Subject: One vacuum pump for two chambers

Hello,

Our next mass spectrometer has two vacuum chambers in one aluminium manifold. Today each has its own pump, which costs too much and fills the cabinet. We want a single turbomolecular vacuum pump with two inlets, built as a cartridge that slides up into the manifold. We need 2,000 a year and can pay about 4,500 dollars each.

The end inlet empties the analyser, at 200 l/s of nitrogen or more. The side inlet serves the second chamber, which runs at ten times the pressure, at 80 l/s or more. Our backing pump holds 3 mbar at a KF16 hose. The gases are air, nitrogen and helium with traces of solvent. The pump runs day and night at 5 to 35 °C beside a fan. Its outside must stay below 60 °C, and we bake the manifold at 80 °C.

The manifold's bore is 141 H8 for the first 20 mm, then 135.4 mm, and 175 mm deep in all. The side port is 36 mm high, centred 80 mm from the mounting face. Six M5 screws sit evenly on a 163 mm circle, two of them 30 degrees either side of the port. A 4 mm dowel sits on the same circle, 60 degrees anticlockwise from the port as seen from the analyser. Outside the face there is room 70 mm high and 195 mm across. One technician lifts the pump in, so keep it under 6 kg.

Our controller gives three-phase 54 V at up to 1,010 Hz and 150 W, and needs a temperature signal. Our vent valve has an M8 thread and must fit on the left or the right. A dry gas line, M6, should keep solvent away from whatever wears.

If the rotor seizes at speed, the pump must stay in one piece; count on 1,050 N m. It must arrive free of dust and unpack without tools. A workshop must be able to renew the wearing parts.

You are a precision machine shop. Your long-reach ball cutters come no smaller than 4 mm, and one fitter builds each pump at a bench.

Regards

The designer's answer:

**One shaft for two pressures**

Two rotors in one housing would need two motors and two sets of bearings, which the price rules out. One rotor can serve both chambers if gas joins it partway down. The upper blade rows empty the analyser into a room behind the side port, and the lower rows carry both flows.

The manifold fixes the rotor's diameter. From a sleeve of 135 mm I take a 6.5 mm wall, 4 mm for the rings that carry the fixed blades and 1 mm of running gap. That leaves a rotor 112 mm across. At 1,010 Hz its tips run at 2π × 1,010 × 0.056 = 355 m/s, about three quarters of nitrogen's mean speed of 470 m/s.

The top row is open between 30 and 56 mm radius, which is 70 cm². At 11.8 l/s per cm², 829 l/s of nitrogen arrive there, so 200 l/s asks the blades to keep one molecule in four. I estimate 260 l/s, still to be tested.

**Seven rows with a room between them**

Four rows stand above the side port and three below. Blade angles fall from 42 to 23 degrees above the port and from 30 to 16 below it: steep open blades for speed, flat ones for compression. The room between the groups lines up with the port.

The sleeve's window is 36 mm high and about 87 mm wide at the bore. One post of the spacer behind it takes 11 mm of that. About 27 cm² remains, which admits some 320 l/s.

**Getting up to 3 mbar**

At 300 Pa a nitrogen molecule flies about 0.02 mm between collisions, so open blades hardly compress. Shallow channels beside a fast wall still do. A drum with screw channels would have two faces, each about 22 mm long, in the height I can spare. Three smooth discs in the same 22.3 mm give six faces with vanes about 16 mm long radially, so I choose discs.

Gas goes outward over each disc, round its rim and inward beneath it, through 14 spiral channels a face. Their depth falls from 2.5 to 0.8 mm as the gas thickens. With the 0.3 mm gap, the last face can hold about 6 × 1.8e-5 × 250 × 0.039 / 0.0011² = 870 Pa before leakage, against the 300 Pa asked for.

**A rotor in one piece, stators in halves**

Separate wheels on a shaft would each need a bore fit that holds at speed, and the set would need balancing as a stack. I mill the rotor from one 7075-T6 bar on five axes. The 4 mm cutter sets the blade counts: each passage is cut 4.1 mm wide or more, opens outward and is at most 26 mm deep. I estimate 12 hours of milling, which makes this the dearest piece.

Fixed blades cannot be threaded over such a rotor, so every stator comes in two halves. Six bladed stages make 24,000 halves a year. Milling them would add to the dearest work in the shop. Folded from 0.3 mm stainless sheet in a progressive die, they help to pay for the rotor. The drag stators need flat faces beside discs that clear them by 0.3 and 0.4 mm, so they are milled from 6061 plate.

**A stack one fitter can build**

Loose halves would slide apart before the sleeve came down. Each turned 6061 ring therefore has a skirt that centres on the step of the ring below and shuts a pair of halves in. The lowest centres on the flange and shuts in all three drag stages.

Ten heights of ±0.02 mm can add up to ±0.2 mm. A 2.5 mm O-ring under the sleeve's shoulder is squeezed by 0.5 mm and takes that up.

**Bearings out of the high vacuum**

Magnetic bearings need sensors and power electronics that 4,500 dollars will not carry. I use greased hybrid ceramic ball bearings, sizes 6901 and 698. A bearing above the rotor would put grease in the analyser, so both sit on the backing side, 64 mm apart, the upper one inside the rotor's bell and the lower one in the base. The rotor overhangs them on a short 17-4PH shaft, 17 mm across at its thickest.

Each bearing mount floats on two O-rings squeezed by 10%. A wave spring of about 40 N preloads the pair. I estimate the rigid critical speeds below 600 Hz and the first bending one above 1,750 Hz, still to be tested.

The rotor is shrunk on with 0.03 mm of interference and held by an M6 screw. A thread in its well takes a puller.

**One casting for motor, wires and gas**

Milled from solid, the base would start as 3.3 kg of billet. At 2,000 a year a die pays, so it is cast in A380 with 12 fins for the fan. The motor and bearing bores are then cut in one chucking.

Two partitions divide its inside. One room takes the exhaust and both M8 vents, one on each side of the label. The other takes the wiring and the purge gas, which passes a rubber grommet and the motor, then leaves by two 6 mm holes under the upper bearing. Solvent has to travel against that flow to reach the grease.

The bought six-pin socket carries three phases, two thermistor leads and earth.

**Holding on in the manifold**

The sleeve's collar is 140.9 mm in the 141 mm bore, with a 3.5 mm O-ring squeezed by 20%. Above the port the sleeve clears the bore by 0.5 mm for 20 mm. That leaks about 11.8 × 2.1 cm² × 0.09 = 2 l/s between the chambers. At ten times the pressure it costs the analyser some 20 l/s of its 260.

Eight M4 screws join sleeve and flange on a 129 mm circle. At 1,050 N m each carries 1,050 / (8 × 0.0645) = 2.0 kN. Shear is only 232 MPa, but the screws also bend in their clearance holes, so they are class 12.9.

A moulded polypropylene cover grips the manifold O-ring and pulls off by hand.

**Order of assembly**

1. Bond the thermistor into the base and shrink in the motor stator. Fit grommet, socket, plugs and exhaust stub.
2. Screw on the flange with its O-rings.
3. Build shaft, magnet and bearings on the bench and lower them in. Fit the bearing cover above, then the bottom cap with lower mount and spring.
4. Choose the shim that sets the disc gaps. Shrink on the rotor and tighten its screw.
5. Build up the halves and rings, then lower the sleeve and screw it down.
6. Balance the whole pump through its two inlets, then label, cap and cover it.

**Check against the brief**

- Analyser 200 l/s: to be tested; estimate 260, less the leak.
- Side inlet 80 l/s: to be tested; estimate 100. The post in the window costs some of it.
- 3 mbar backing, and the pressure ratio between chambers: to be tested.
- Helium and solvent: not shown. Helium's compression must be calculated; the solvents must be named, since ketones attack FKM seals.
- Manifold: met. The sleeve enters 159 of 175 mm; screws, dowel and port line up.
- Room outside: the pump alone fits, 62 of 70 mm high and 173 of 195 mm across. Only 20 mm is left for the hose and 31 mm for the cable plug; the customer must say if they may reach further.
- Mass under 6 kg: met, 4.7 kg.
- 54 V, 1,010 Hz, 150 W: the motor is rated for it; running power to be tested.
- Temperature signal, KF16, M8 vent on either side, M6 purge: met, if the vent valve is under 17 mm wide where it seats and the purge fitting under 13 mm. How well the purge keeps solvent from the grease: to be tested.
- Outside below 60 °C, 80 °C bake-out, continuous running: to be tested. During a bake the flange, bolted to the hot manifold, will pass 60 °C: it needs a guard, or an answer on whether the limit applies then.
- 1,050 N m: to be tested by seizing a rotor. The base's five stainless M4 screws must first be changed to class 12.9, like the sleeve's: if the bell jams on the tower, each takes 1,050 / (5 × 0.0545) = 3.9 kN, 439 MPa in shear. The six M5 screws in the manifold carry 2.1 kN each and are the customer's.
- Dust-free arrival, unpacking without tools: the cover and exhaust cap are made for it; to be tested in transit.
- Renewable bearings: the puller thread and the removable bottom cap give access. The grip of a seat once pulled and the grease life at 60,600 rpm are still to be worked out.
- 4 mm cutter, one fitter: met.
- 2,000 a year: not costed; the rotors alone take some 24,000 machine hours, which needs nearly three machines day and night.
- 4,500 dollars: not costed. Ball bearings, stamped stators and the cast base serve it.

Weak spots still open:

- Rotor stress is an estimated 219 MPa against the 233 I allow. So thin a margin needs a full stress calculation, hot and with the shrink fit, then a spin test before all else.
- The rotor's shrink fit needs bores and seats paired by gauge, and when hot at full speed only part of its length still grips. How much torque that part holds must be calculated before release.
- If the clamp on the shaft collar slackens, the bending speed could fall to about 1,220 Hz, only a fifth above running speed. The clamp force left after heat cycles has to be established.

design.py (build123d, millimetres) builds the pieces and their assembly, and ends with product, the parts list, where each made piece names the folder of its shop programs. Its other words: bodies: what moves as one, the first standing still; joins: how the copies of a body hold; joints: a tree, each at 0 in the pose drawn; loose: taken away before the rest moves; order: each copy with the way it comes from, and how far; show: about six seconds of the product at work; comes_out: pulls right out; part_of: the larger machine; yearly: how many are made in a year; spec: the ratings, loads, sizes and flows of such a product; harnesses: wires and cables with their ends, holds and runs, cut to length; tolerances: datums, sizes and fits that matter, by piece. Part 1 of 2:

FILE: design.py
"""Split-flow turbomolecular cartridge pump under its shipping cover."""
from math import cos, radians, sin, tan

from build123d import *


# Angles are bearings about z from +x; the label faces FRONT. Half sections are lists of (r, z).
FRONT = -90
UP = (Align.CENTER, Align.CENTER, Align.MIN)
EDGE, RELIEF, RUN_OUT = 0.5, 2.5, 1  # broken edges; a thread's relief; plain shank under a plug's head
LEAD_R, LEAD_Z = 0.7, 2  # lead-in for an O-ring
PITCH = {3: 0.5, 4: 0.7, 5: 0.8, 6: 1, 8: 1.25, 16: 1}
TAP_DRILL = {3: 2.5, 4: 3.3, 5: 4.2, 6: 5, 8: 6.8, 16: 15}
TAP_DEPTH = {3: 7, 4: 9, 6: 10, 8: 12.5}
CLEAR = {3: 3.4, 4: 4.5, 5: 5.5}
COUNTERBORE = {3: (6.5, 3.2), 4: (8, 4.5)}
GLAND = {1.5: (2, 1.15), 2: (2.65, 1.55), 3.5: (5, 2.8)}  # cord: groove width, squeezed height
DAMPER = (2, 1.35)  # the same for the cords of 1.5 that carry the bearings, squeezed by 10% only

# Base
BASE_H, RIM_Z, RIM_R = 52.5, 46.5, 59
WALL_R, VALLEY_R = 50, 42.5
WALL, VALLEY_WALL = 4.2, 3
BAND_Z, BAND_HALF = 27, 47.2  # the band that carries the label
FINS, FIN_PITCH, FIN_FOOT_R, FIN_FOOT_T, FIN_T = 6, 17.2, 55.5, 3.6, 6
SIDE_FINS, SIDE_FIN_R, SIDE_FIN_T = (-9, 9, 27, 153, 171, 189), 57.5, 7
STOCK, DRAFT, CORE_DRAFT = 0.5, 1, 1.5
FIN_SPREAD, PARTING_Z = (FINS - 1) * FIN_PITCH / 2, BASE_H + STOCK
CAP_SEAT_Z, FLOOR_Z = 6, 7
PARTITIONS, PARTITION_T = (-37, 90), 2.4  # they part the purged wiring room from the exhaust room, into which both vents open
TOWER_R, TOWER_H, NECK_R, NECK_Z = 24.5, 110.5, 23.5, 60
REGISTER_R = TOWER_R - 0.025
CAP_BORE_R, MOTOR_R, MOTOR_Z, MOTOR_L, WINDING_ROOM_R, HEAD_Z, SEAT_R = 21.5, 20, 62, 28, 18.5, 101, 15
MOTOR_TOP = MOTOR_Z + MOTOR_L
BYPASS_D, BYPASS_Z = 6, 97.5  # the motor room empties and fills here, past the upper bearing
WIREWAY_W, WIREWAY_R, WIREWAY_TOP = 3, 21.3, 97  # it takes the thermistor's leads past the motor
BASE_SCREWS, BASE_SCREW_R, BASE_SEAL = (-24, 40, 90, 140, 204), 54.5, 95
VENT_X, VENT_Y, VENT_Z, VENT_NOTCH, VENT_CORE_L = 34.5, -36.5, 40, 17, 7.5
PURGE_AT, PURGE_Z, PURGE_R, PURGE_SINK, PURGE_DEPTH = -28, 24, 47.5, 13.6, 10
PAD_R, PAD_W, PAD_TOP = 53, 26, 45
SOCKET_AT, SOCKET_Z, SOCKET_HOLE, SOCKET_SCREWS = 63, 32, 12, 18.3  # shell size 10
EXHAUST_AT, EXHAUST_Z, EXHAUST_DEPTH = 117, 24, 14
PLUG_SEAL, SOCKET_SEAL, STUB_SEAL = (8.5, 1.5), (14, 1.5), (17, 2)  # bore, cord
GROMMET_R, GROMMET_T, GROMMET_FLANGE_R, GROMMET_FLANGE_T = 23.2, 5, 7.5, 1.5
GROMMET_HOLES = ((0, -2.4, 2.4), (0, 2.6, 1.6), (3.5, 0.5, 1.8), (-3.5, 0.5, 1.8))  # motor, thermistor, purge gas
SOCKET_T, SOCKET_TAPPED, SOCKET_PIN_R, SOCKET_PIN_L = 1.5, 5.5, 3.3, 7
THERMISTOR_HOLE, THERMISTOR_L, THERMISTOR_R, THERMISTOR_Z = 3.5, 8, 18, 102  # beside the upper bearing

FLANGE_R, FLANGE_T = 86.5, 9.5
BOLT_R, BOLTS, BOLT_AT, NOTCH_W, NOTCH_DEPTH = 81.5, 6, 40, 13, 2.5
JACK_HOLES = (FRONT, FRONT + 180)  # M5, to draw the cartridge out
INDEX_D, INDEX_AT = 4.2, 70  # takes the manifold's dowel, so that the window meets its port
SPIGOT_H, SPIGOT_SEAL_Z = 8, 13.2
SLEEVE_SCREWS, SLEEVE_SCREW_R = 8, 64.5
OUTLETS, OUTLET_D, OUTLET_R, GUTTER_DEPTH = (EXHAUST_AT, EXHAUST_AT + 25, EXHAUST_AT + 50), 8, 30, 5
FLANGE_H = FLANGE_T + SPIGOT_H
SLEEVE_Z, STACK_Z = BASE_H + FLANGE_T, BASE_H + FLANGE_H

# Sleeve, from its foot
MANIFOLD_R = 70.5  # the manifold's bore, 141 H8, squeezes the greased O-ring by 20%; the mounting screws draw it in
SLEEVE_H, COLLAR_R, COLLAR_H, SEAL_Z, SEAL_CORD = 159, MANIFOLD_R - 0.05, 15, 6, 3.5
SLEEVE_R, MID_R, TOP_R, MID_Z, TOP_Z = 67.5, 67.2, 66.5, 47.5, 118
WINDOW_AT, WINDOW_Z, WINDOW_H, WINDOW_X, WINDOW_CORNER = 10, 80, 36, 44, 3
JAMB_SPAN, JAMB_CORNER, JAMB_DEPTH = 87, 3.5, 2  # a second cut blunts the window's upright edges
BORE_R, RING_BORE_R = 61, 57
RING_R = BORE_R - 0.05
NEST_R, NEST_BORE_R, NEST_H, NEST_LAP, NEST_LEAD = 59, 59.025, 1.5, 1.2, 0.3  # each ring's skirt centres on the step below

# Shipping cover, from its mouth
COVER_Z, COVER_WALL, COVER_R, COVER_TOP_R, COVER_CORNER = 66, 1.8, 70.5, 69.1, 3.4
SKIRT_R, SKIRT_BORE_R, SKIRT_H = 73, 70.8, 15  # the skirt grips the manifold O-ring
COVER_H = SLEEVE_Z + SLEEVE_H + COVER_WALL - COVER_Z
LABEL_Z, LABEL_H, LABEL_HALF, LABEL_T = 28, 19, 33, 0.2

# Drag stages, from the exhaust up; heights count from STACK_Z
CHANNELS = ((0.8, 1), (1.2, 1.5), (2, 2.5))  # depth of the spirals under and over each disc
DISC_R, DISC_T, DRAG_WEB, DRAG_BORE_R = 52, 2.5, 1.5, 34.5
DRAG_GAP, GAP_OVER = 0.3, 0.4  # at rest; a running disc lifts
DISC_ROOM_H = DRAG_GAP + DISC_T + GAP_OVER
VANES, VANE_T, VANE_R, VANE_OFFSET, VANE_START, VANE_SWEEP = 14, 1.5, 41, 17, 60, 55
OUTWARD, INWARD = 1, -1  # the hand of the spirals over and under a disc
TOP_CHANNELS = [under for under, _ in CHANNELS[1:]] + [0]
DRAG_H = [DISC_ROOM_H + over + DRAG_WEB + top for (_, over), top in zip(CHANNELS, TOP_CHANNELS)]
DRAG_Z = [sum(DRAG_H[:i]) for i in range(len(DRAG_H) + 1)]

# Bladed stages, from the exhaust up
SHEET, BEND_R, BEND_K, SPOKE, SLIT, SPLIT = 0.3, 0.3, 0.38, 1.3, 0.5, 0.05
STATOR_R, STATOR_TIP_R, TABS, TAB_W, STATOR_ARC = 56.6, 55, 5, 14, 178
# bore radius, root radius, blades in a half, angle
STATORS = {"lower": (34, 39.5, 20, 20), "middle": (18, 29.5, 18, 24), "upper": (18, 29.5, 15, 32)}
FIRST_PITCH, STAGE_PITCH, WINDOW_PITCH, UPPER_PITCH = 10, 11, 51, 14  # each ring and drag stator holds its height to 0.02
PITCHES = (FIRST_PITCH, STAGE_PITCH, WINDOW_PITCH, STAGE_PITCH, STAGE_PITCH, UPPER_PITCH)
SEATS = [DRAG_Z[-1] - SHEET + sum(PITCHES[:i + 1]) for i in range(len(PITCHES))]  # under each stator
SPACER_WINDOWS, SPACER_WINDOW_W, SPACER_CORNER = 4, 78, 5
SPACER_WINDOW_Z = SLEEVE_Z + WINDOW_Z - STACK_Z - SEATS[1] - SHEET
TOP_RING_H, REBATE_R, STACK_CORD, STACK_GAP = 8, 58, 2.5, 0.5  # an O-ring presses the stack
TOP_RING_Z = STACK_Z + SEATS[-1] + SHEET
SHOULDER_Z = TOP_RING_Z + TOP_RING_H + STACK_GAP - SLEEVE_Z

# Rotor; heights count from STACK_Z
TIP_R, BLADE_GAP, BLADE_LAND = 56, 0.8, 0.3
FLANK_CUT = 4.1  # every passage takes a ball mill of 4 with its shank, and is 26 deep at most
ROWS = [  # top, height, root radius, blades, angle, thickness
    (SEATS[0] - BLADE_GAP, 6, 40, 14, 16, 0.8),
    (SEATS[1] - BLADE_GAP, 6.6, 40, 18, 20, 0.8),
    (SEATS[1] + 11.1, 7.5, 34, 22, 30, 0.8),
    (SEATS[3] - BLADE_GAP, 5.8, 32, 16, 23, 0.8),
    (SEATS[4] - BLADE_GAP, 5.8, 32, 18, 26, 0.8),
    (SEATS[5] - BLADE_GAP, 6.8, 31, 22, 35, 1),
    (SEATS[5] + 15.4, 9, 30, 26, 42, 1),
]
LOWER_ROWS = 3  # under the side inlet
ROTOR_H = ROWS[-1][0]
BELL_R, BELL_BORE_R, ROOF_Z, ROOF_CORNER, HUB_R, WELL_R, WELL_Z = 33, 25.5, 47, 1.5, 17, 9.5, 71
PULLER_THREAD, PULLER_DEPTH = 20, 12  # M20 x 1 in the well's mouth
BALANCE_HOLES, BALANCE_R, BALANCE_Z, BALANCE_DEPTH = 8, 15.5, 63, 5  # two planes

# Spindle
UPPER_JOURNAL_R, UPPER_BEARING_R, UPPER_BEARING_Z, UPPER_SHOULDER_R = 6, 12, 106, 7.7  # size 6901
LOWER_JOURNAL_R, LOWER_BEARING_R, LOWER_BEARING_Z, LOWER_SHOULDER_R = 4, 9.5, 42, 5.5  # size 698
BEARING_W, PUSH_FIT, SLIDING_FIT = 6, 0.002, 0.008  # on diameter; ground seats are matched to graded bearings
MOUNT_PLAY, MOUNT_H, MOUNT_LIP, MOUNT_LIP_R, UPPER_GROOVES = 0.15, 10, 4, 10.5, (3.3, 6.3)
MOUNT_RIM_R, MOUNT_RIM = 16.3, 1.35  # the rim floats between tower and cover, which stop it only under shock
UPPER_MOUNT_Z, UPPER_MOUNT_R = UPPER_BEARING_Z - MOUNT_LIP, SEAT_R - MOUNT_PLAY
SHIM_T, WASHER_T = 0.5, 3  # both shims are chosen by gauge: one sets the disc gaps, the other the preload
SPRING_RADII, SPRING_T, SPRING_H, SPRING_BITE = (7.65, 9.3), 0.3, 1, 0.2  # 1.85 high when free
LOWER_SEAT_R, CUP_FLOOR, CUP_BORE_R, LOWER_GROOVES = 12, 1.5, 6.5, (4.1, 7.1)
CUP_H, CUP_R = CUP_FLOOR + SHIM_T + SPRING_H + BEARING_W, LOWER_SEAT_R - MOUNT_PLAY
LOWER_MOUNT_Z = LOWER_BEARING_Z + BEARING_W - CUP_H
SHAFT_Z, SHAFT_R, SHAFT_BODY_TOP = 34, 8.5, 103  # short and stout: its bending critical speed lies above 1200 Hz
ROTOR_BORE_R, ROTOR_FIT = 5.75, 0.03  # paired by gauge within 0.002, so that the seat still grips hot and at speed
SHAFT_L, CENTRE_HOLE = STACK_Z + WELL_Z - 1 - SHAFT_Z, 2
NUT_THREAD, NUT_PITCH, NUT_ROOT_R, NUT_H, NUT_FLATS, NUT_FLAT_H = 6, 0.75, 2.45, 7, 9, 3
WINDING_H, MOTOR_BORE_R, MAGNET_R, MAGNET_BORE_R, MAGNET_FIT = 8, 11, 10.5, 7, 0.02
MOTOR_FIT = 0.05  # H6 on h6, paired by gauge to 0.03 to 0.04, so that the stator stays tight through a bake-out
PLATE_R, PLATE_T, PLATE_BORE_R, PLATE_SCREWS, PLATE_SCREW_R, PLATE_SINK = 24, 4.5, 8, 3, 19.5, 6.75
COLLAR_Z, COLLAR_BORE_R = UPPER_BEARING_Z + BEARING_W, UPPER_JOURNAL_R + 0.025
COLLAR_L = STACK_Z + ROOF_Z - SHIM_T - COLLAR_Z
RIM_ROOM, THRUST_ROOM = COLLAR_Z + MOUNT_PLAY - TOWER_H, COLLAR_Z + DAMPER[1] - TOWER_H
CAP_R, CAP_T, CAP_SPIGOT_H, CAP_SEAL_Z, CAP_SCREWS, CAP_SCREW_R = 32, 5.5, 16, 4.5, 4, 27
CAP_POST_R, CAP_WELL_R, CAP_VENT_D, CAP_JACKS = 14.5, 7, 3, (45, 225)  # two M4 push the cap out
CAP_H, CAP_FLOOR, CAP_WELL_Z = (z - CAP_SEAT_Z for z in (LOWER_MOUNT_Z + CUP_H, LOWER_MOUNT_Z - DAMPER[1], SHAFT_Z - 2))
CAP_VENT_Z = (CAP_FLOOR + CAP_WELL_Z) / 2

# Plugs and exhaust stub, from the face that bears on the base
PLUG_L, PLUG_HEAD_H, VENT_KEY, VENT_KEY_DEPTH, VENT_PILOT = 10, 3.2, 4, 2.5, 4.1
VENT_HEX = 25.4 * 9 / 16
PURGE_HEAD_R, PURGE_SLOT = 6.5, 1.6
STUB_L, STUB_THREAD_L, STUB_BORE_R, STUB_COLLAR_R, STUB_COLLAR_H, STUB_FLATS = 24, 9, 5.5, 13.5, 6, 24
KF_R, KF_RIM, KF_RECESS_R, KF_RECESS, KF_TUBE_R, KF_BACK = 15, 3, 8.6, 2.5, 10, 15  # KF16 flange, ISO 2861

SLEEVE_OUTSIDE = [
    (TOP_R - 1, SLEEVE_H), (TOP_R, SLEEVE_H - 1), (TOP_R, TOP_Z + 1.5), (MID_R, TOP_Z), (MID_R, MID_Z + 0.5),
    (SLEEVE_R, MID_Z), (SLEEVE_R, COLLAR_H + 1.5), (COLLAR_R - 1, COLLAR_H + 1.5), (COLLAR_R, COLLAR_H), (COLLAR_R, 0)]
SLEEVE_INSIDE = [
    (BORE_R + LEAD_R, 0), (BORE_R, LEAD_Z), (BORE_R, SHOULDER_Z), (RING_BORE_R, SHOULDER_Z), (RING_BORE_R, SLEEVE_H)]
FLANGE_TOP = [
    (NEST_R, FLANGE_H), (NEST_R, FLANGE_H - NEST_H), (RING_R - NEST_LEAD, FLANGE_H - NEST_H), (RING_R, FLANGE_H - NEST_H - NEST_LEAD),
    (RING_R, FLANGE_T), (FLANGE_R - EDGE, FLANGE_T), (FLANGE_R, FLANGE_T - EDGE)]
FLANGE_GUTTER = [(DRAG_BORE_R, FLANGE_H), (DRAG_BORE_R, FLANGE_H - GUTTER_DEPTH), (TOWER_R, FLANGE_H - GUTTER_DEPTH)]
BASE_BORE = [
    (CAP_R + 1, 0), (CAP_R + 1, CAP_SEAT_Z), (CAP_BORE_R + LEAD_R, CAP_SEAT_Z), (CAP_BORE_R, CAP_SEAT_Z + LEAD_Z),
    (CAP_BORE_R, MOTOR_Z - 3), (MOTOR_R - MOTOR_FIT / 2, MOTOR_Z), (MOTOR_R - MOTOR_FIT / 2, MOTOR_TOP),
    (WINDING_ROOM_R, MOTOR_TOP), (WINDING_ROOM_R, HEAD_Z), (SEAT_R, HEAD_Z)]
BASE_MOUTH = [(SEAT_R + EDGE, TOWER_H), (SEAT_R, TOWER_H - 1)]
BASE_OUTSIDE = [(NECK_R, TOWER_H), (NECK_R, NECK_Z + 3), (REGISTER_R, NECK_Z), (REGISTER_R, BASE_H), (RIM_R, BASE_H)]
CAP_OUTSIDE = [
    (CAP_POST_R - LEAD_R, CAP_H), (CAP_POST_R, CAP_H - LEAD_Z), (CAP_POST_R, CAP_SPIGOT_H), (CAP_BORE_R - EDGE, CAP_SPIGOT_H),
    (CAP_BORE_R - 0.02, CAP_SPIGOT_H - 1), (CAP_BORE_R - 0.02, 0), (CAP_R, 0), (CAP_R, -CAP_T)]
CAP_INSIDE = [
    (LOWER_SEAT_R + NEST_LEAD, CAP_H), (LOWER_SEAT_R, CAP_H - 0.8), (LOWER_SEAT_R, CAP_FLOOR), (CAP_WELL_R, CAP_FLOOR),
    (CAP_WELL_R, CAP_WELL_Z)]
ROTOR_BELL = [
    (BELL_BORE_R, DRAG_GAP), (BELL_BORE_R, ROOF_Z - ROOF_CORNER), (BELL_BORE_R - ROOF_CORNER, ROOF_Z),
    (ROTOR_BORE_R + EDGE, ROOF_Z), (ROTOR_BORE_R, ROOF_Z + EDGE)]
SHAFT_STEPS = [(r, z - SHAFT_Z) for r, z in (  # radius, and where it ends
    (NUT_THREAD / 2, LOWER_BEARING_Z + EDGE - RELIEF), (NUT_ROOT_R, LOWER_BEARING_Z + EDGE),
    (LOWER_JOURNAL_R + PUSH_FIT / 2, LOWER_BEARING_Z + BEARING_W), (LOWER_SHOULDER_R, MOTOR_Z),
    (MAGNET_BORE_R + MAGNET_FIT / 2, MOTOR_TOP), (SHAFT_R, SHAFT_BODY_TOP), (UPPER_SHOULDER_R, UPPER_BEARING_Z),
    (UPPER_JOURNAL_R + PUSH_FIT / 2, STACK_Z + ROOF_Z), (ROTOR_BORE_R + ROTOR_FIT / 2, SHAFT_Z + SHAFT_L))]
SHAFT_OUTSIDE = [
    (NUT_ROOT_R, 0), (NUT_THREAD / 2, NUT_THREAD / 2 - NUT_ROOT_R),
    *[(r, z) for (below, z), (above, _) in zip(SHAFT_STEPS, SHAFT_STEPS[1:]) for r in (below, above)],
    (SHAFT_STEPS[-1][0], SHAFT_L - 1), (ROTOR_BORE_R - EDGE, SHAFT_L)]
MOUNT_INSIDE = [
    (UPPER_BEARING_R - PUSH_FIT / 2, MOUNT_H), (UPPER_BEARING_R - PUSH_FIT / 2, MOUNT_LIP), (MOUNT_LIP_R, MOUNT_LIP), (MOUNT_LIP_R, 0)]
MOUNT_OUTSIDE = [(UPPER_MOUNT_R, 0), (UPPER_MOUNT_R, MOUNT_H - MOUNT_RIM), (MOUNT_RIM_R, MOUNT_H - MOUNT_RIM), (MOUNT_RIM_R, MOUNT_H)]
CUP_INSIDE = [
    (LOWER_BEARING_R + SLIDING_FIT / 2, CUP_H), (LOWER_BEARING_R + SLIDING_FIT / 2, CUP_FLOOR), (CUP_BORE_R, CUP_FLOOR), (CUP_BORE_R, 0)]
PLATE_INSIDE = [
    (MOUNT_RIM_R + 0.3, 0), (MOUNT_RIM_R + 0.3, RIM_ROOM), (UPPER_BEARING_R, RIM_ROOM), (UPPER_BEARING_R, THRUST_ROOM),
    (PLATE_BORE_R, THRUST_ROOM), (PLATE_BORE_R, PLATE_T)]
STUB_OUTSIDE = [
    (STUB_COLLAR_R, 0), (STUB_COLLAR_R, STUB_COLLAR_H), (KF_TUBE_R, STUB_COLLAR_H),
    (KF_TUBE_R, STUB_L - KF_RIM - (KF_R - KF_TUBE_R) * tan(radians(KF_BACK))), (KF_R, STUB_L - KF_RIM), (KF_R, STUB_L)]
STUB_INSIDE = [(KF_RECESS_R, STUB_L), (KF_RECESS_R, STUB_L - KF_RECESS), (STUB_BORE_R, STUB_L - KF_RECESS)]


def polar(r, angle, z=0):
    return Vector(r * cos(radians(angle)), r * sin(radians(angle)), z)


def facing(angle, r, z):
    """An upright plane that looks outward at a bearing; its y is up."""
    return Plane(polar(r, angle, z), x_dir=polar(1, angle + 90), z_dir=polar(1, angle))


VENTS = [Plane((side * VENT_X, VENT_Y, VENT_Z), x_dir=(0, 1, 0), z_dir=(side, 0, 0)) for side in (1, -1)]
PURGE = facing(PURGE_AT, PURGE_R, PURGE_Z)
SOCKET = facing(SOCKET_AT, PAD_R, SOCKET_Z)
EXHAUST = facing(EXHAUST_AT, PAD_R, EXHAUST_Z)


def turned(section):
    with BuildPart() as body:
        with BuildSketch(Plane.XZ):
            Polygon(*section, align=None)
        revolve(axis=Axis.Z)
    return body.part


def ring(inner, outer, low, high):
    return turned([(inner, low), (outer, low), (outer, high), (inner, high)])


def seal_groove(bore_r, z, gland):
    """The groove of an O-ring that presses outward in a bore."""
    width, depth = gland
    return ring(bore_r - depth, bore_r + 1, z - width / 2, z + width / 2)


def seal_seat(bore, cord):
    """Radius and depth of the recess for an O-ring at a port's mouth."""
    return bore / 2 + cord + 0.1, GLAND[cord][1]


def tapped(d, depth=None, drilled=None):
    """A blind tapped hole below z = 0."""
    depth = depth or TAP_DEPTH[d]
    core, end = TAP_DRILL[d] / 2, drilled or depth + 2 * PITCH[d]
    return turned([(0, 0), (d / 2, 0), (d / 2, -depth), (core, -depth), (core, -end), (0, -end)])


def front_wedge(half):
    return [(0, 0), polar(2 * RIM_R, FRONT - half), polar(2 * RIM_R, FRONT + half)]


def wall_inside():
    """The inside of the base's wall, which steps in behind the notches and the front fins."""
    steps = [(VALLEY_R - 4, 41.5), (VALLEY_R - 0.8, 46), (VALLEY_R - 0.8, 54), (WALL_R, 63)]
    with BuildSketch() as outline:
        Circle(WALL_R - WALL)
        Polygon((0, 0), *[polar(r, FRONT - angle) for r, angle in steps], polar(3 * RIM_R, FRONT),
                *[polar(r, FRONT + angle) for r, angle in steps[::-1]], align=None, mode=Mode.SUBTRACT)
        Circle(VALLEY_R - VALLEY_WALL)
    return outline.sketch


def finned_outline(z):
    """Wall, fins and pads at a height; all of them taper toward the floor."""
    inset, share = (RIM_Z - z) * tan(radians(DRAFT)), z / BAND_Z
    fin_r, fin_t = FIN_FOOT_R + share * (RIM_R + STOCK - FIN_FOOT_R), FIN_FOOT_T + share * (FIN_T - FIN_FOOT_T)
    inward = (Align.MAX, Align.CENTER)
    with BuildSketch() as outline:
        Circle(WALL_R - inset)
        Polygon(*front_wedge(FIN_SPREAD), align=None, mode=Mode.SUBTRACT)
        Circle(VALLEY_R - inset)
        with PolarLocations(fin_r, FINS, FRONT - FIN_SPREAD, FINS * FIN_PITCH):
            Rectangle(fin_r - VALLEY_R + 3, fin_t, align=inward)
        with Locations([Rot(Z=angle) * Pos(SIDE_FIN_R - 1.5 * inset, 0) for angle in SIDE_FINS]):
            Rectangle(12, SIDE_FIN_T - 3 * inset, align=inward)
        with Locations([Rot(Z=angle) * Pos(PAD_R + 1 - inset, 0) for angle in (SOCKET_AT, EXHAUST_AT)]):
            Rectangle(12, PAD_W - 2 * inset, align=inward)
        fillet(outline.vertices(), 1.4)
    return outline.sketch


def base_rooms():
    """The exhaust room and the wiring room, round the tower."""
    floor = FLOOR_Z + WALL
    with BuildPart() as rooms:
        with BuildSketch(Plane.XY.offset(PARTING_Z)) as plan:
            add(wall_inside())
            Circle(TOWER_R + STOCK, mode=Mode.SUBTRACT)
            for angle in PARTITIONS:
                Rectangle(WALL_R, PARTITION_T, angle, (Align.MIN, Align.CENTER), Mode.SUBTRACT)
            fillet(plan.vertices(), 2.5)
        extrude(amount=floor - PARTING_Z, taper=CORE_DRAFT)
        fillet(rooms.edges().group_by(Axis.Z)[0], 1.2)
        with BuildSketch(Plane.XY.offset(PARTING_Z)), Locations([(side * (VENT_X - TAP_DEPTH[8]), VENT_Y + 1.5) for side in (1, -1)]):
            Circle(4.2)  # the ports beside the label open here
        extrude(amount=BAND_Z + 3 - PARTING_Z, taper=2)
        with BuildSketch(Plane.XY.offset(floor)), PolarLocations(CAP_SCREW_R, CAP_SCREWS):  # bosses
            Circle(4.2)
        extrude(amount=6, taper=4, mode=Mode.SUBTRACT)
        with BuildSketch(Plane.XY.offset(floor)), Locations(Rot(Z=PURGE_AT) * Pos(PURGE_R - 1.4, 0)):
            RectangleRounded(13, 15, 3)
        extrude(amount=PURGE_Z + 8 - floor, taper=2.5, mode=Mode.SUBTRACT)
    return rooms.part


def vent_notch(vent, stock=0, draft=0):
    """The notch at one side of the label."""
    with BuildPart() as notch:
        with BuildSketch(vent.offset(stock)), Locations((-10, 0)):
            SlotCenterToCenter(20, VENT_NOTCH - 2 * stock)
        extrude(amount=RIM_R, taper=-draft)
    return notch.part


def vent_core(vent):
    """The notch as cast, with the lead for its port."""
    return vent_notch(vent, STOCK, CORE_DRAFT) + vent * turned([(0, -VENT_CORE_L), (2.8, -VENT_CORE_L), (3.2, 2), (0, 2)])


def base_casting():
    """The base as it leaves the die."""
    with BuildPart() as band:
        add(ring(0, 2 * RIM_R, RIM_Z, PARTING_Z))
        with BuildSketch(Plane.XY.offset(RIM_Z)):
            Polygon(*front_wedge(BAND_HALF), align=None)
        extrude(amount=BAND_Z - RIM_Z, taper=3)
    with BuildPart() as recess:  # the bottom cap lies in it
        with BuildSketch(Plane.XY.offset(FLOOR_Z)) as plan:
            add(wall_inside())
            fillet(plan.vertices(), 2)
            offset(amount=-EDGE)
        extrude(amount=-FLOOR_Z, taper=-4)
        add(turned([(0, CAP_SEAT_Z - STOCK), (CAP_R, CAP_SEAT_Z - STOCK), (CAP_R + 1, FLOOR_Z), (0, FLOOR_Z)]), mode=Mode.SUBTRACT)
        fillet(recess.edges().group_by(Axis.Z)[-1], 1)
    with BuildPart() as base:
        loft([Pos(Z=z) * finned_outline(z) for z in (0, RIM_Z)], ruled=True)
        chamfer(base.edges().group_by(Axis.Z)[0], 0.7)  # rounded feet of the fins
        add(band.part)
        Cone(RIM_R + 0.4, RIM_R + 1.3, PARTING_Z, align=UP, mode=Mode.INTERSECT)
        with BuildSketch(Plane.XY.offset(BASE_H - 3.5)) as cores:  # behind the label, open between the fins
            with PolarLocations(VALLEY_R + 7.8, 3, FRONT - FIN_PITCH, 3 * FIN_PITCH):
                Trapezoid(8.8, 11.4, 82, rotation=90)
            fillet(cores.vertices(), 1.2)
            with Locations([polar(RIM_R - 5, FRONT + side * 33) for side in (1, -1)]):
                Circle(2.8)
        extrude(amount=BAND_Z - BASE_H + 3.5, taper=-CORE_DRAFT, mode=Mode.SUBTRACT)
        add([base_rooms(), recess.part, *map(vent_core, VENTS)], mode=Mode.SUBTRACT)
        with Locations(polar(VALLEY_R + 1, PARTITIONS[0])):  # cores out the heavy place where the partition meets the wall
            Cone(2.8, 2.1, 15, align=UP, mode=Mode.SUBTRACT)
        with Locations((0, 0, PARTING_Z)):
            Cone(TOWER_R + STOCK, NECK_R + 0.5, TOWER_H - BASE_H, align=UP)
        with BuildSketch(Plane.XZ) as core:  # motor bore
            Polygon((0, 0), (CAP_BORE_R - 0.25, 0), (MOTOR_R - 0.7, MOTOR_Z), (WINDING_ROOM_R - 0.7, HEAD_Z - STOCK),
                    (SEAT_R - 0.4, HEAD_Z - STOCK), (SEAT_R - 1, TOWER_H + STOCK), (0, TOWER_H + STOCK), align=None)
            fillet(core.vertices().group_by(Axis.Y)[2], 1.2)
        revolve(axis=Axis.Z, mode=Mode.SUBTRACT)
    return base.part


def make_base():
    with BuildPart() as base:
        add(base_casting())
        add(turned([*BASE_OUTSIDE, (RIM_R, 0), *BASE_BORE, *BASE_MOUTH[::-1]]), mode=Mode.INTERSECT)
        for pad in (SOCKET, EXHAUST):
            with BuildSketch(pad), Locations((0, PAD_TOP / 2 - pad.origin.Z)):
                Rectangle(PAD_W + 2, PAD_TOP)
            extrude(amount=3, mode=Mode.SUBTRACT)
        add([vent_notch(vent) for vent in VENTS], mode=Mode.SUBTRACT)
        with Locations(*VENTS):
            add(tapped(8), mode=Mode.SUBTRACT)
        with Locations(PURGE):
            Cylinder(PURGE_SINK / 2, 6, align=UP, mode=Mode.SUBTRACT)
        for port, d, depth in ((PURGE, 6, PURGE_DEPTH), (EXHAUST, 16, EXHAUST_DEPTH), (SOCKET, SOCKET_HOLE, PAD_R - SEAT_R)):
            add(port * ring(0, d / 2, -depth, 0), mode=Mode.SUBTRACT)
        for port, seal in (*[(p, PLUG_SEAL) for p in (*VENTS, PURGE)], (EXHAUST, STUB_SEAL), (SOCKET, SOCKET_SEAL)):
            r, depth = seal_seat(*seal)
            add(port * ring(0, r, -depth, 0), mode=Mode.SUBTRACT)
        m3 = tapped(3)
        with Locations(SOCKET), GridLocations(SOCKET_SCREWS, SOCKET_SCREWS, 2, 2):
            add(tapped(3, SOCKET_TAPPED), mode=Mode.SUBTRACT)
        with Locations((0, 0, TOWER_H)), PolarLocations(PLATE_SCREW_R, PLATE_SCREWS):
            add(m3, mode=Mode.SUBTRACT)
        with Locations(Pos(Z=CAP_SEAT_Z) * Rot(X=180)), PolarLocations(CAP_SCREW_R, CAP_SCREWS):
            add(m3, mode=Mode.SUBTRACT)
        with Locations([polar(BASE_SCREW_R, angle, RIM_Z) for angle in BASE_SCREWS]):
            Cylinder(CLEAR[4] / 2, BASE_H, align=UP, mode=Mode.SUBTRACT)
        with Locations(polar(THERMISTOR_R, SOCKET_AT, MOTOR_TOP)):
            Cylinder(THERMISTOR_HOLE / 2, TOWER_H, align=UP, mode=Mode.SUBTRACT)
        with BuildSketch():
            Rectangle(WIREWAY_R, WIREWAY_W, SOCKET_AT, (Align.MIN, Align.CENTER))
        extrude(amount=WIREWAY_TOP, mode=Mode.SUBTRACT)
        with Locations(facing(0, 0, BYPASS_Z)):
            Hole(BYPASS_D / 2)
    return base.part


def blade_row(height, root, count, angle, thick):
    """A disc about z = 0, parted into flat blades with round roots; their upper edges lead as the rotor turns anticlockwise."""
    slope = tan(radians(angle))
    edge = (height / 2 - BLADE_LAND) / slope + thick / 2 / sin(radians(angle))
    with BuildPart() as flank:  # the cut along the underside of the blade on +x, and the land of its edge
        with BuildSketch(Plane.XY.rotated((angle - 90, 0, 0))), Locations((root, thick / 2)):
            SlotOverall(TIP_R, FLANK_CUT, align=Align.MIN)
        extrude(amount=(height / 2 + thick + FLANK_CUT) / slope + 2, both=True)
        with Locations((root + FLANK_CUT / 2, edge, height / 2 - 1)):
            Box(TIP_R - root, 1.5, 2, align=Align.MIN)
    with BuildPart() as passage:
        add([flank.part, Rot(Z=360 / count) * Rot(X=180) * flank.part])
        Cylinder(TIP_R + 1, height + 0.2, mode=Mode.INTERSECT)
    with BuildPart() as row:
        add(ring(HUB_R if root < BELL_R else BELL_R, TIP_R, -height / 2, height / 2))
        with PolarLocations(0, count):
            add(passage.part, mode=Mode.SUBTRACT)
    return row.part


def make_rotor():
    shoulder = ROWS[LOWER_ROWS - 1][0]
    rows = [Pos(Z=top - height / 2) * blade_row(height, *blades) for top, height, *blades in ROWS]
    balance_hole = tapped(3, BALANCE_DEPTH)
    with BuildPart() as rotor:
        add(turned([*ROTOR_BELL, (ROTOR_BORE_R, WELL_Z), (WELL_R, WELL_Z), (WELL_R, ROTOR_H), (HUB_R, ROTOR_H),
                    (HUB_R, shoulder), (BELL_R, shoulder), (BELL_R, DRAG_GAP)]))
        add(ring(0, PULLER_THREAD / 2, ROTOR_H - PULLER_DEPTH, ROTOR_H), mode=Mode.SUBTRACT)
        for z in DRAG_Z[:-1]:
            add(ring(BELL_BORE_R, DISC_R, z + DRAG_GAP, z + DRAG_GAP + DISC_T))
        add(rows)
        with Locations((0, 0, ROTOR_H)), PolarLocations(BALANCE_R, BALANCE_HOLES):
            add(balance_hole, mode=Mode.SUBTRACT)
        with PolarLocations(0, BALANCE_HOLES), Locations(facing(0, HUB_R, BALANCE_Z)):
            add(balance_hole, mode=Mode.SUBTRACT)
    return rotor.part


def stator_opening(kind, inset=0):
    """Corners of the opening beside the spoke on +x; inset by the slit, they are the flat blade's."""
    _, root, count, _ = STATORS[kind]
    ends = (root + inset, STATOR_TIP_R - inset)
    free = [Vector(r, SPOKE / 2 + inset).rotate(Axis.Z, -STATOR_ARC / count) for r in ends]
    return [(ends[1], -SPOKE / 2), (ends[0], -SPOKE / 2), *[(p.X, p.Y) for p in free]]


def stator_spokes(kind):
    count = STATORS[kind][2]
    return [STATOR_ARC * ((i + 1) / count - 0.5) for i in range(count)]


def stator_outline(kind):
    with BuildSketch() as outline:
        Circle(STATOR_R)
        with PolarLocations(RING_BORE_R, TABS, 90 / TABS - 90, 180):
            Rectangle(10, TAB_W)
        Circle(NEST_R - SPLIT, mode=Mode.INTERSECT)
        Circle(STATORS[kind][0], mode=Mode.SUBTRACT)
        split(bisect_by=Plane.YZ.offset(SPLIT))
    return outline.sketch


def stator_half(kind):
    """Blades are folded up from radial spokes, and lean against those of the rotor."""
    angle = STATORS[kind][3]
    (tip, hinge), (root, _), *free = stator_opening(kind, SLIT)
    used = radians(angle) * (BEND_R + BEND_K * SHEET)
    fold = Axis((0, hinge, SHEET + BEND_R), (-1, 0, 0))
    with BuildPart() as blade:
        with BuildSketch(Plane.XZ.offset(-hinge)), Locations((root, 0)):
            Rectangle(tip - root, SHEET, align=Align.MIN)
        revolve(axis=fold, revolution_arc=angle)
        with BuildSketch():
            Polygon((tip, hinge), (root, hinge), *[(x, y + used) for x, y in free], align=None)
        add(extrude(amount=SHEET, mode=Mode.PRIVATE).rotate(fold, angle))
    spokes = [Rot(Z=at) for at in stator_spokes(kind)]
    outline = stator_outline(kind)
    with BuildPart() as half:
        with BuildSketch():
            add(outline)
            with Locations(spokes):
                Polygon(*stator_opening(kind), align=None, mode=Mode.SUBTRACT)
        extrude(amount=SHEET)
        with Locations(spokes):
            add(blade.part)
    return half.part


def make_lower_stator():
    return stator_half("lower")


def make_middle_stator():
    return stator_half("middle")


def make_upper_stator():
    return stator_half("upper")


def vane(hand, width=VANE_T):
    """One wall between spiral channels; the disc drags the gas anticlockwise along it."""
    with BuildSketch() as wall:
        with BuildLine(mode=Mode.PRIVATE):
            path = CenterArc((-VANE_OFFSET, 0), VANE_R, hand * VANE_START, hand * VANE_SWEEP)
        SlotArc(path, width)
    return wall.sketch


def spirals(hand, low, depth):
    """The channels that face one side of a drag disc."""
    wall = vane(hand)
    with BuildPart() as channels:
        with BuildSketch(Plane.XY.offset(low)):
            Circle(RING_BORE_R)
            with PolarLocations(0, VANES):
                add(wall, mode=Mode.SUBTRACT)
        extrude(amount=depth)
    return channels.part


def make_drag_stator(stage):
    """Half of the wall and roof round one disc. Gas runs inward on its top and outward beneath, at whatever angle it lies."""
    top = TOP_CHANNELS[stage]
    with BuildPart() as half:
        add(ring(DRAG_BORE_R, NEST_R, 0, DRAG_H[stage]))
        Cylinder(RING_BORE_R, DISC_ROOM_H, align=UP, mode=Mode.SUBTRACT)
        add(spirals(OUTWARD, DISC_ROOM_H, CHANNELS[stage][1]), mode=Mode.SUBTRACT)
        if top:
            add(spirals(INWARD, DRAG_H[stage] - top, top), mode=Mode.SUBTRACT)
        split(bisect_by=Plane.YZ)
    return half.part


def nest_inside(height, held):
    """The bore of a stack ring, from the mouth of its skirt; held is the height of the stators that the skirt surrounds."""
    mouth = -held - NEST_LAP
    return [(NEST_BORE_R + NEST_LEAD, mouth), (NEST_BORE_R, mouth + NEST_LEAD), (NEST_BORE_R, 0), (RING_BORE_R, 0), (RING_BORE_R, height)]


def stack_ring(height, held=SHEET, step_r=NEST_R):
    return turned([*nest_inside(height, held), (step_r, height), (step_r, height - NEST_H), (RING_R, height - NEST_H),
                   (RING_R, -held - NEST_LAP)])


def make_spacer(pitch):
    return stack_ring(pitch - SHEET)


def make_drag_housing():
    return stack_ring(FIRST_PITCH - SHEET, held=DRAG_Z[-1])


def make_window_spacer():
    with BuildPart() as spacer:
        add(make_spacer(WINDOW_PITCH))
        with BuildSketch(*[facing(i * 360 / SPACER_WINDOWS, 0, SPACER_WINDOW_Z) for i in range(SPACER_WINDOWS)]):
            RectangleRounded(SPACER_WINDOW_W, WINDOW_H, SPACER_CORNER)
        extrude(amount=BORE_R, mode=Mode.SUBTRACT)
    return spacer.part


def make_top_ring():
    return stack_ring(TOP_RING_H, step_r=REBATE_R)


def make_sleeve():
    with BuildPart() as sleeve:
        add(turned(SLEEVE_OUTSIDE + SLEEVE_INSIDE))
        add(seal_groove(MANIFOLD_R, SEAL_Z, GLAND[SEAL_CORD]), mode=Mode.SUBTRACT)
        with BuildSketch(Plane.XZ), Locations((WINDOW_X, WINDOW_Z)):  # side inlet
            RectangleRounded(SLEEVE_R, WINDOW_H, WINDOW_CORNER, align=(Align.MIN, Align.CENTER))
        extrude(amount=SLEEVE_R, both=True, mode=Mode.SUBTRACT)
        with BuildSketch(facing(0, WINDOW_X, WINDOW_Z)):
            RectangleRounded(JAMB_SPAN, WINDOW_H - 2 * JAMB_CORNER, JAMB_CORNER)
        extrude(amount=-JAMB_DEPTH, mode=Mode.SUBTRACT)
        with PolarLocations(SLEEVE_SCREW_R, SLEEVE_SCREWS, -WINDOW_AT), Locations(Rot(X=180)):
            add(tapped(4), mode=Mode.SUBTRACT)
    return sleeve.part


def make_flange():
    width, depth = GLAND[2]
    with BuildPart() as flange:
        add(turned([*FLANGE_TOP, (FLANGE_R, EDGE), (FLANGE_R - EDGE, 0), (TOWER_R + EDGE, 0), (TOWER_R, EDGE), *FLANGE_GUTTER[::-1]]))
        add(seal_groove(BORE_R, SPIGOT_SEAL_Z, GLAND[2]), mode=Mode.SUBTRACT)
        add(ring(BASE_SEAL / 2, BASE_SEAL / 2 + width, 0, depth), mode=Mode.SUBTRACT)
        add(spirals(INWARD, FLANGE_H - CHANNELS[0][0], CHANNELS[0][0]), mode=Mode.SUBTRACT)
        with Locations([polar(OUTLET_R, angle) for angle in OUTLETS]):
            Hole(OUTLET_D / 2)
        with Locations(polar(BOLT_R, INDEX_AT)):
            Hole(INDEX_D / 2)
        with BuildSketch(), PolarLocations(FLANGE_R, BOLTS, BOLT_AT):
            SlotCenterToCenter(2 * (FLANGE_R - BOLT_R), NOTCH_W)
        extrude(amount=NOTCH_DEPTH, mode=Mode.SUBTRACT)
        with PolarLocations(BOLT_R, BOLTS, BOLT_AT):
            Hole(CLEAR[5] / 2)
        with Locations([polar(BOLT_R, angle) for angle in JACK_HOLES]):
            Hole(5 / 2)
        with Locations([Pos(polar(BASE_SCREW_R, angle)) * Rot(X=180) for angle in BASE_SCREWS]):
            add(tapped(4), mode=Mode.SUBTRACT)
        with PolarLocations(SLEEVE_SCREW_R, SLEEVE_SCREWS), Locations(Rot(X=180)):
            CounterBoreHole(CLEAR[4] / 2, COUNTERBORE[4][0] / 2, COUNTERBORE[4][1])
    return flange.part


def make_shaft():
    with BuildPart() as shaft:
        add(turned([(0, 0), *SHAFT_OUTSIDE, (0, SHAFT_L)]))
        with Locations((0, 0, SHAFT_L)):
            add(tapped(6), mode=Mode.SUBTRACT)
        Cone(CENTRE_HOLE * tan(radians(30)), 0, CENTRE_HOLE, align=UP, mode=Mode.SUBTRACT)
    return shaft.part


def make_shaft_nut():
    with BuildPart() as nut:
        add(ring(NUT_THREAD / 2, LOWER_SHOULDER_R, 0, NUT_H))
        with PolarLocations(NUT_FLATS, 2):
            Box(NUT_FLATS, NUT_FLATS, NUT_FLAT_H, align=UP, mode=Mode.SUBTRACT)
    return nut.part


def make_shaft_collar():
    return ring(COLLAR_BORE_R, UPPER_SHOULDER_R, 0, COLLAR_L)


def bearing_mount(section, seat_r, grooves):
    with BuildPart() as mount:
        add(turned(section))
        add([seal_groove(seat_r, z, DAMPER) for z in grooves], mode=Mode.SUBTRACT)
    return mount.part


def make_upper_bearing_mount():
    return bearing_mount(MOUNT_INSIDE + MOUNT_OUTSIDE, SEAT_R, UPPER_GROOVES)


def make_lower_bearing_mount():
    """A cup: the spring stands on its floor and pushes the outer ring, which slides in it."""
    return bearing_mount([*CUP_INSIDE, (CUP_R, 0), (CUP_R, CUP_H)], LOWER_SEAT_R, LOWER_GROOVES)


def make_bearing_cover():
    with BuildPart() as plate:
        add(turned([*PLATE_INSIDE, (PLATE_R, PLATE_T), (PLATE_R, 0)]))
        with Locations((0, 0, PLATE_T)), PolarLocations(PLATE_SCREW_R, PLATE_SCREWS):
            CounterSinkHole(CLEAR[3] / 2, PLATE_SINK / 2, counter_sink_angle=90)
    return plate.part


def make_bottom_cap():
    with BuildPart() as cap:
        add(turned([*CAP_OUTSIDE, (0, -CAP_T), (0, CAP_WELL_Z), *CAP_INSIDE[::-1]]))
        add(seal_groove(CAP_BORE_R, CAP_SEAL_Z, GLAND[2]), mode=Mode.SUBTRACT)
        with Locations(facing(180, 0, CAP_VENT_Z)):
            Cylinder(CAP_VENT_D / 2, CAP_R, align=UP, mode=Mode.SUBTRACT)
        with Locations([polar(CAP_SCREW_R, angle) for angle in CAP_JACKS]):
            Hole(4 / 2)
        with Locations(Pos(Z=-CAP_T) * Rot(X=180)), PolarLocations(CAP_SCREW_R, CAP_SCREWS):
            CounterBoreHole(CLEAR[3] / 2, COUNTERBORE[3][0] / 2, COUNTERBORE[3][1])
    return cap.part


def threaded_stem(d, length):
    """Half section of a thread below z = 0, from its tip to its head."""
    root = d / 2 - 0.72 * PITCH[d]
    return [(root, -length), (d / 2, d / 2 - root - length), (d / 2, 0)]


def make_vent_plug():
    with BuildPart() as plug:
        add(turned([(0, -PLUG_L), *threaded_stem(8, PLUG_L), (0, 0)]))
        with BuildSketch():
            RegularPolygon(VENT_HEX / 2, 6, major_radius=False)
        extrude(amount=PLUG_HEAD_H)
        with BuildSketch(Plane.XY.offset(PLUG_HEAD_H)):
            RegularPolygon(VENT_KEY / 2, 6, major_radius=False)
        extrude(amount=-VENT_KEY_DEPTH, mode=Mode.SUBTRACT)
        Cylinder(VENT_PILOT / 2, PLUG_HEAD_H, align=UP, mode=Mode.SUBTRACT)
    return plug.part


def make_purge_plug():
    with BuildPart() as plug:
        add(turned([(0, -PLUG_L), *threaded_stem(6, PLUG_L), (PURGE_HEAD_R, 0), (PURGE_HEAD_R, PLUG_HEAD_H), (0, PLUG_HEAD_H)]))
        with Locations((0, 0, PLUG_HEAD_H)):
            Box(PURGE_SINK, PURGE_SLOT, 2 * PURGE_SLOT, mode=Mode.SUBTRACT)
    return plug.part


def make_exhaust_stub():
    with BuildPart() as stub:
        add(turned([*threaded_stem(16, STUB_THREAD_L), *STUB_OUTSIDE, *STUB_INSIDE, (STUB_BORE_R, -STUB_THREAD_L)]))
        with PolarLocations(STUB_FLATS, 2):
            Box(STUB_FLATS, STUB_FLATS, STUB_COLLAR_H, align=UP, mode=Mode.SUBTRACT)
    return stub.part


def make_shipping_cover():
    ceiling = COVER_H - COVER_WALL
    with BuildPart() as cover:
        with BuildSketch(Plane.XZ) as section:
            Polygon((SKIRT_BORE_R + LEAD_R, 0), (SKIRT_R + 0.2, 0), (SKIRT_R, SKIRT_H), (COVER_R, SKIRT_H + 2),
                    (COVER_TOP_R, COVER_H), (0, COVER_H), (0, ceiling), (COVER_TOP_R - COVER_WALL, ceiling),
                    (COVER_R - COVER_WALL, SKIRT_H + 1), (SKIRT_BORE_R - 0.15, SKIRT_H - 0.7), (SKIRT_BORE_R, 1.2), align=None)
            corners = section.vertices().filter_by(lambda v: v.X > 1).sort_by(Axis.Y)
            fillet(corners[-1], COVER_CORNER)
            fillet(corners[-2], COVER_CORNER - COVER_WALL)
            fillet(corners[3:7], 1.2)
        revolve(axis=Axis.Z)
    return cover.part


def make_label():
    with BuildPart() as label:
        with BuildSketch(Plane.XZ), Locations((RIM_R, 0)):
            Rectangle(LABEL_T, LABEL_H, align=Align.MIN)
        revolve(axis=Axis.Z, revolution_arc=2 * LABEL_HALF)
    return label.part


def make_lead_grommet():
    """Squeezed into the tower's hole, it keeps the leads off the shaft; the side holes pass purge gas."""
    with BuildPart() as grommet:
        with BuildSketch():
            Circle(SOCKET_HOLE / 2 + 0.25)
        extrude(amount=GROMMET_T / 2, both=True)
        add(ring(0, GROMMET_FLANGE_R, GROMMET_T / 2, GROMMET_T / 2 + GROMMET_FLANGE_T))
        for x, y, bore in GROMMET_HOLES:
            with Locations((x, y)):
                Hole(bore / 2)
    return grommet.part


def make_motor_stator():
    with BuildPart() as stator:
        add(ring(MOTOR_BORE_R, MOTOR_R, 0, MOTOR_L))
        chamfer(stator.edges().filter_by(GeomType.CIRCLE), 0.3)
        add(ring(MOTOR_BORE_R + 0.5, WINDING_ROOM_R - 1, -WINDING_H, MOTOR_L + WINDING_H))
    return stator.part


def make_motor_rotor():
    with BuildPart() as magnet:
        add(ring(MAGNET_BORE_R, MAGNET_R, 0, MOTOR_L))
        chamfer(magnet.edges().filter_by(GeomType.CIRCLE), 0.3)
    return magnet.part


def make_bearing(bore_r, outer_r):
    """The inner ring with the track of its balls, and the outer ring."""
    section = outer_r - bore_r
    with BuildPart() as whole:
        add(ring(bore_r, outer_r, 0, BEARING_W))
        chamfer(whole.edges().filter_by(GeomType.CIRCLE), 0.3)
    with BuildPart() as turning:
        Cylinder(bore_r + 0.32 * section, BEARING_W, align=UP)
        with Locations((0, 0, BEARING_W / 2)):
            Torus(bore_r + section / 2, 0.27 * section)
    return whole.part & turning.part, whole.part - turning.part


def make_socket():
    with BuildPart() as socket:
        with BuildSketch():
            RectangleRounded(24, 24, 2.5)
            with GridLocations(SOCKET_SCREWS, SOCKET_SCREWS, 2, 2):
                Circle(1.6, mode=Mode.SUBTRACT)
        extrude(amount=SOCKET_T)
        add(ring(6.3, 7.5, SOCKET_T, 13))
        add(ring(0, 5.5, -4, 0))
        with PolarLocations(SOCKET_PIN_R, 6):
            Cylinder(0.6, 2 * SOCKET_PIN_L)
        with Locations((0, 0, 10)), PolarLocations(7.7, 3):  # bayonet studs
            Cylinder(1, 2, rotation=(0, 90, 0))
    return socket.part


def make_exhaust_cap():
    return turned([(0, 0), (KF_R, 0), (KF_R, -KF_RIM), (KF_R - 0.4, -KF_RIM - 0.4), (KF_R, -6), (KF_R + 1, -6), (KF_R + 1, 1), (0, 1)])


def make_wave_spring():
    wave = (SPRING_H + SPRING_BITE - SPRING_T) / 2
    rims = [Edge.make_spline([polar(r, a, wave + wave * cos(radians(3 * a))) for a in range(0, 360, 10)], periodic=True)
            for r in SPRING_RADII]
    with BuildPart() as spring:
        extrude(Face.make_surface_from_curves(*rims), amount=SPRING_T, dir=(0, 0, 1))
    return spring.part


def make_o_ring(bore, cord):
    with BuildPart() as o_ring:
        Torus((bore + cord) / 2, cord / 2)
    return o_ring.part


def make_screw(d, length, head, key):
    """A socket screw; head is its half section from the shank upward."""
    top = head[-1][1]
    with BuildPart() as screw:
        add(turned([(0, -length), (0.38 * d, -length), (d / 2, 0.12 * d - length), *head, (0, top)]))
        with BuildSketch(Plane.XY.offset(top)):
            RegularPolygon(key / 2, 6, major_radius=False)
        extrude(amount=-d / 2, mode=Mode.SUBTRACT)
    return screw.part


def make_cap_screw(d, length):
    head_r, key = {3: (2.75, 2.5), 4: (3.5, 3), 6: (5, 5)}[d]
    return make_screw(d, length, [(d / 2, 0), (head_r, 0), (head_r, 0.9 * d), (head_r - d / 10, d)], key)

O_RINGS = {
    "Manifold O-ring": (135, SEAL_CORD), "Sleeve O-ring": (118, 2), "Stack O-ring": (2 * REBATE_R, STACK_CORD),
    "Base O-ring": (BASE_SEAL - 2, 2), "Cap O-ring": (39, 2),
    "Upper damper O-ring": (27, 1.5), "Lower damper O-ring": (21, 1.5), "Thrust O-ring": (21, 1.5),
    "Plug O-ring": PLUG_SEAL, "Socket O-ring": SOCKET_SEAL, "Stub O-ring": STUB_SEAL}
STRETCHED = {  # their bores as they cling in their grooves
    "Manifold O-ring": 2 * (MANIFOLD_R - GLAND[SEAL_CORD][1]), "Sleeve O-ring": 2 * (BORE_R - GLAND[2][1]),
    "Base O-ring": BASE_SEAL, "Cap O-ring": 2 * (CAP_BORE_R - GLAND[2][1]),
    "Upper damper O-ring": 2 * (SEAT_R - DAMPER[1]), "Lower damper O-ring": 2 * (LOWER_SEAT_R - DAMPER[1])}

if __name__ == "__main__":
    seal = {name: make_o_ring(STRETCHED.get(name, bore), cord) for name, (bore, cord) in O_RINGS.items()}
    lower_stator, middle_stator, upper_stator = make_lower_stator(), make_middle_stator(), make_upper_stator()
    lower_drag, middle_drag, upper_drag = map(make_drag_stator, range(len(DRAG_H)))
    spacer, vent_plug = make_spacer(STAGE_PITCH), make_vent_plug()
    upper_inner, upper_outer = make_bearing(UPPER_JOURNAL_R, UPPER_BEARING_R)
    lower_inner, lower_outer = make_bearing(LOWER_JOURNAL_R, LOWER_BEARING_R)
    m3, m4 = make_cap_screw(3, 8), make_cap_screw(4, 12)
    sunk_screw = make_screw(3, 10, [(1.5, -1.86), (3.36, 0)], 2)
    set_screw = make_screw(3, 4, [(1.5, 0)], 1.5) - Cylinder(0.4, 10)
    stators = [[Pos(Z=STACK_Z + z) * Rot(Z=90 * i + side) for side in (0, 180)] for i, z in enumerate(SEATS)]
    spacers = [Pos(Z=STACK_Z + z + SHEET - pitch) for z, pitch in zip(SEATS, PITCHES)]
    drags = [[Pos(Z=STACK_Z + z) * Rot(Z=90 * i + side) for side in (0, 180)] for i, z in enumerate(DRAG_Z[:-1])]
    flip = Rot(X=180)
    assembly = Compound(children=[
        Location() * make_base(),  # Base-1
        Pos(Z=BASE_H) * make_flange(),  # Flange-1
        Pos(Z=SLEEVE_Z) * Rot(Z=WINDOW_AT) * make_sleeve(),  # Sleeve-1
        Pos(Z=COVER_Z) * make_shipping_cover(),  # Shipping cover-1
        Pos(Z=LABEL_Z) * Rot(Z=FRONT - LABEL_HALF) * make_label(),  # Label-1
        Pos(Z=STACK_Z) * make_rotor(),  # Rotor-1
        Pos(Z=SHAFT_Z) * make_shaft(),  # Shaft-1
        Pos(Z=LOWER_BEARING_Z - NUT_H) * make_shaft_nut(),  # Shaft nut-1
        Pos(Z=COLLAR_Z) * make_shaft_collar(),  # Shaft collar-1
        Pos(Z=UPPER_MOUNT_Z) * make_upper_bearing_mount(),  # Upper bearing mount-1
        Pos(Z=LOWER_MOUNT_Z) * make_lower_bearing_mount(),  # Lower bearing mount-1
        Pos(Z=TOWER_H) * make_bearing_cover(),  # Bearing cover-1
        Pos(Z=CAP_SEAT_Z) * make_bottom_cap(),  # Bottom cap-1
        *[place * lower_drag for place in drags[0]],  # Lower drag half
        *[place * middle_drag for place in drags[1]],  # Middle drag half
        *[place * upper_drag for place in drags[2]],  # Upper drag half
        *[place * lower_stator for row in stators[:2] for place in row],  # Lower stator
        *[place * middle_stator for row in stators[2:4] for place in row],  # Middle stator
        *[place * upper_stator for row in stators[4:] for place in row],  # Upper stator
        spacers[0] * make_drag_housing(),  # Drag housing-1
        *[place * spacer for place, pitch in zip(spacers, PITCHES) if pitch == STAGE_PITCH],  # Middle spacer
        spacers[2] * Rot(Z=WINDOW_AT + 45) * make_window_spacer(),  # Window spacer-1
        spacers[5] * make_spacer(UPPER_PITCH),  # Upper spacer-1
        Pos(Z=TOP_RING_Z) * make_top_ring(),  # Top ring-1
        *[port.location * vent_plug for port in VENTS],  # Vent plug
        PURGE.location * make_purge_plug(),  # Purge plug-1
        EXHAUST.location * make_exhaust_stub(),  # Exhaust stub-1
        EXHAUST.offset(STUB_L).location * make_exhaust_cap(),  # Exhaust cap-1
        SOCKET.location * make_socket(),  # Socket-1
        facing(SOCKET_AT, GROMMET_R, SOCKET_Z).location * make_lead_grommet(),  # Lead grommet-1
        Pos(Z=MOTOR_Z) * make_motor_stator(),  # Motor stator-1
        Pos(Z=MOTOR_Z) * make_motor_rotor(),  # Motor rotor-1
        Pos(polar(THERMISTOR_R, SOCKET_AT, THERMISTOR_Z)) * ring(0, THERMISTOR_HOLE / 2 - 0.05, 0, THERMISTOR_L),  # Thermistor-1
        Pos(Z=UPPER_BEARING_Z) * upper_inner,  # Upper bearing inner ring-1
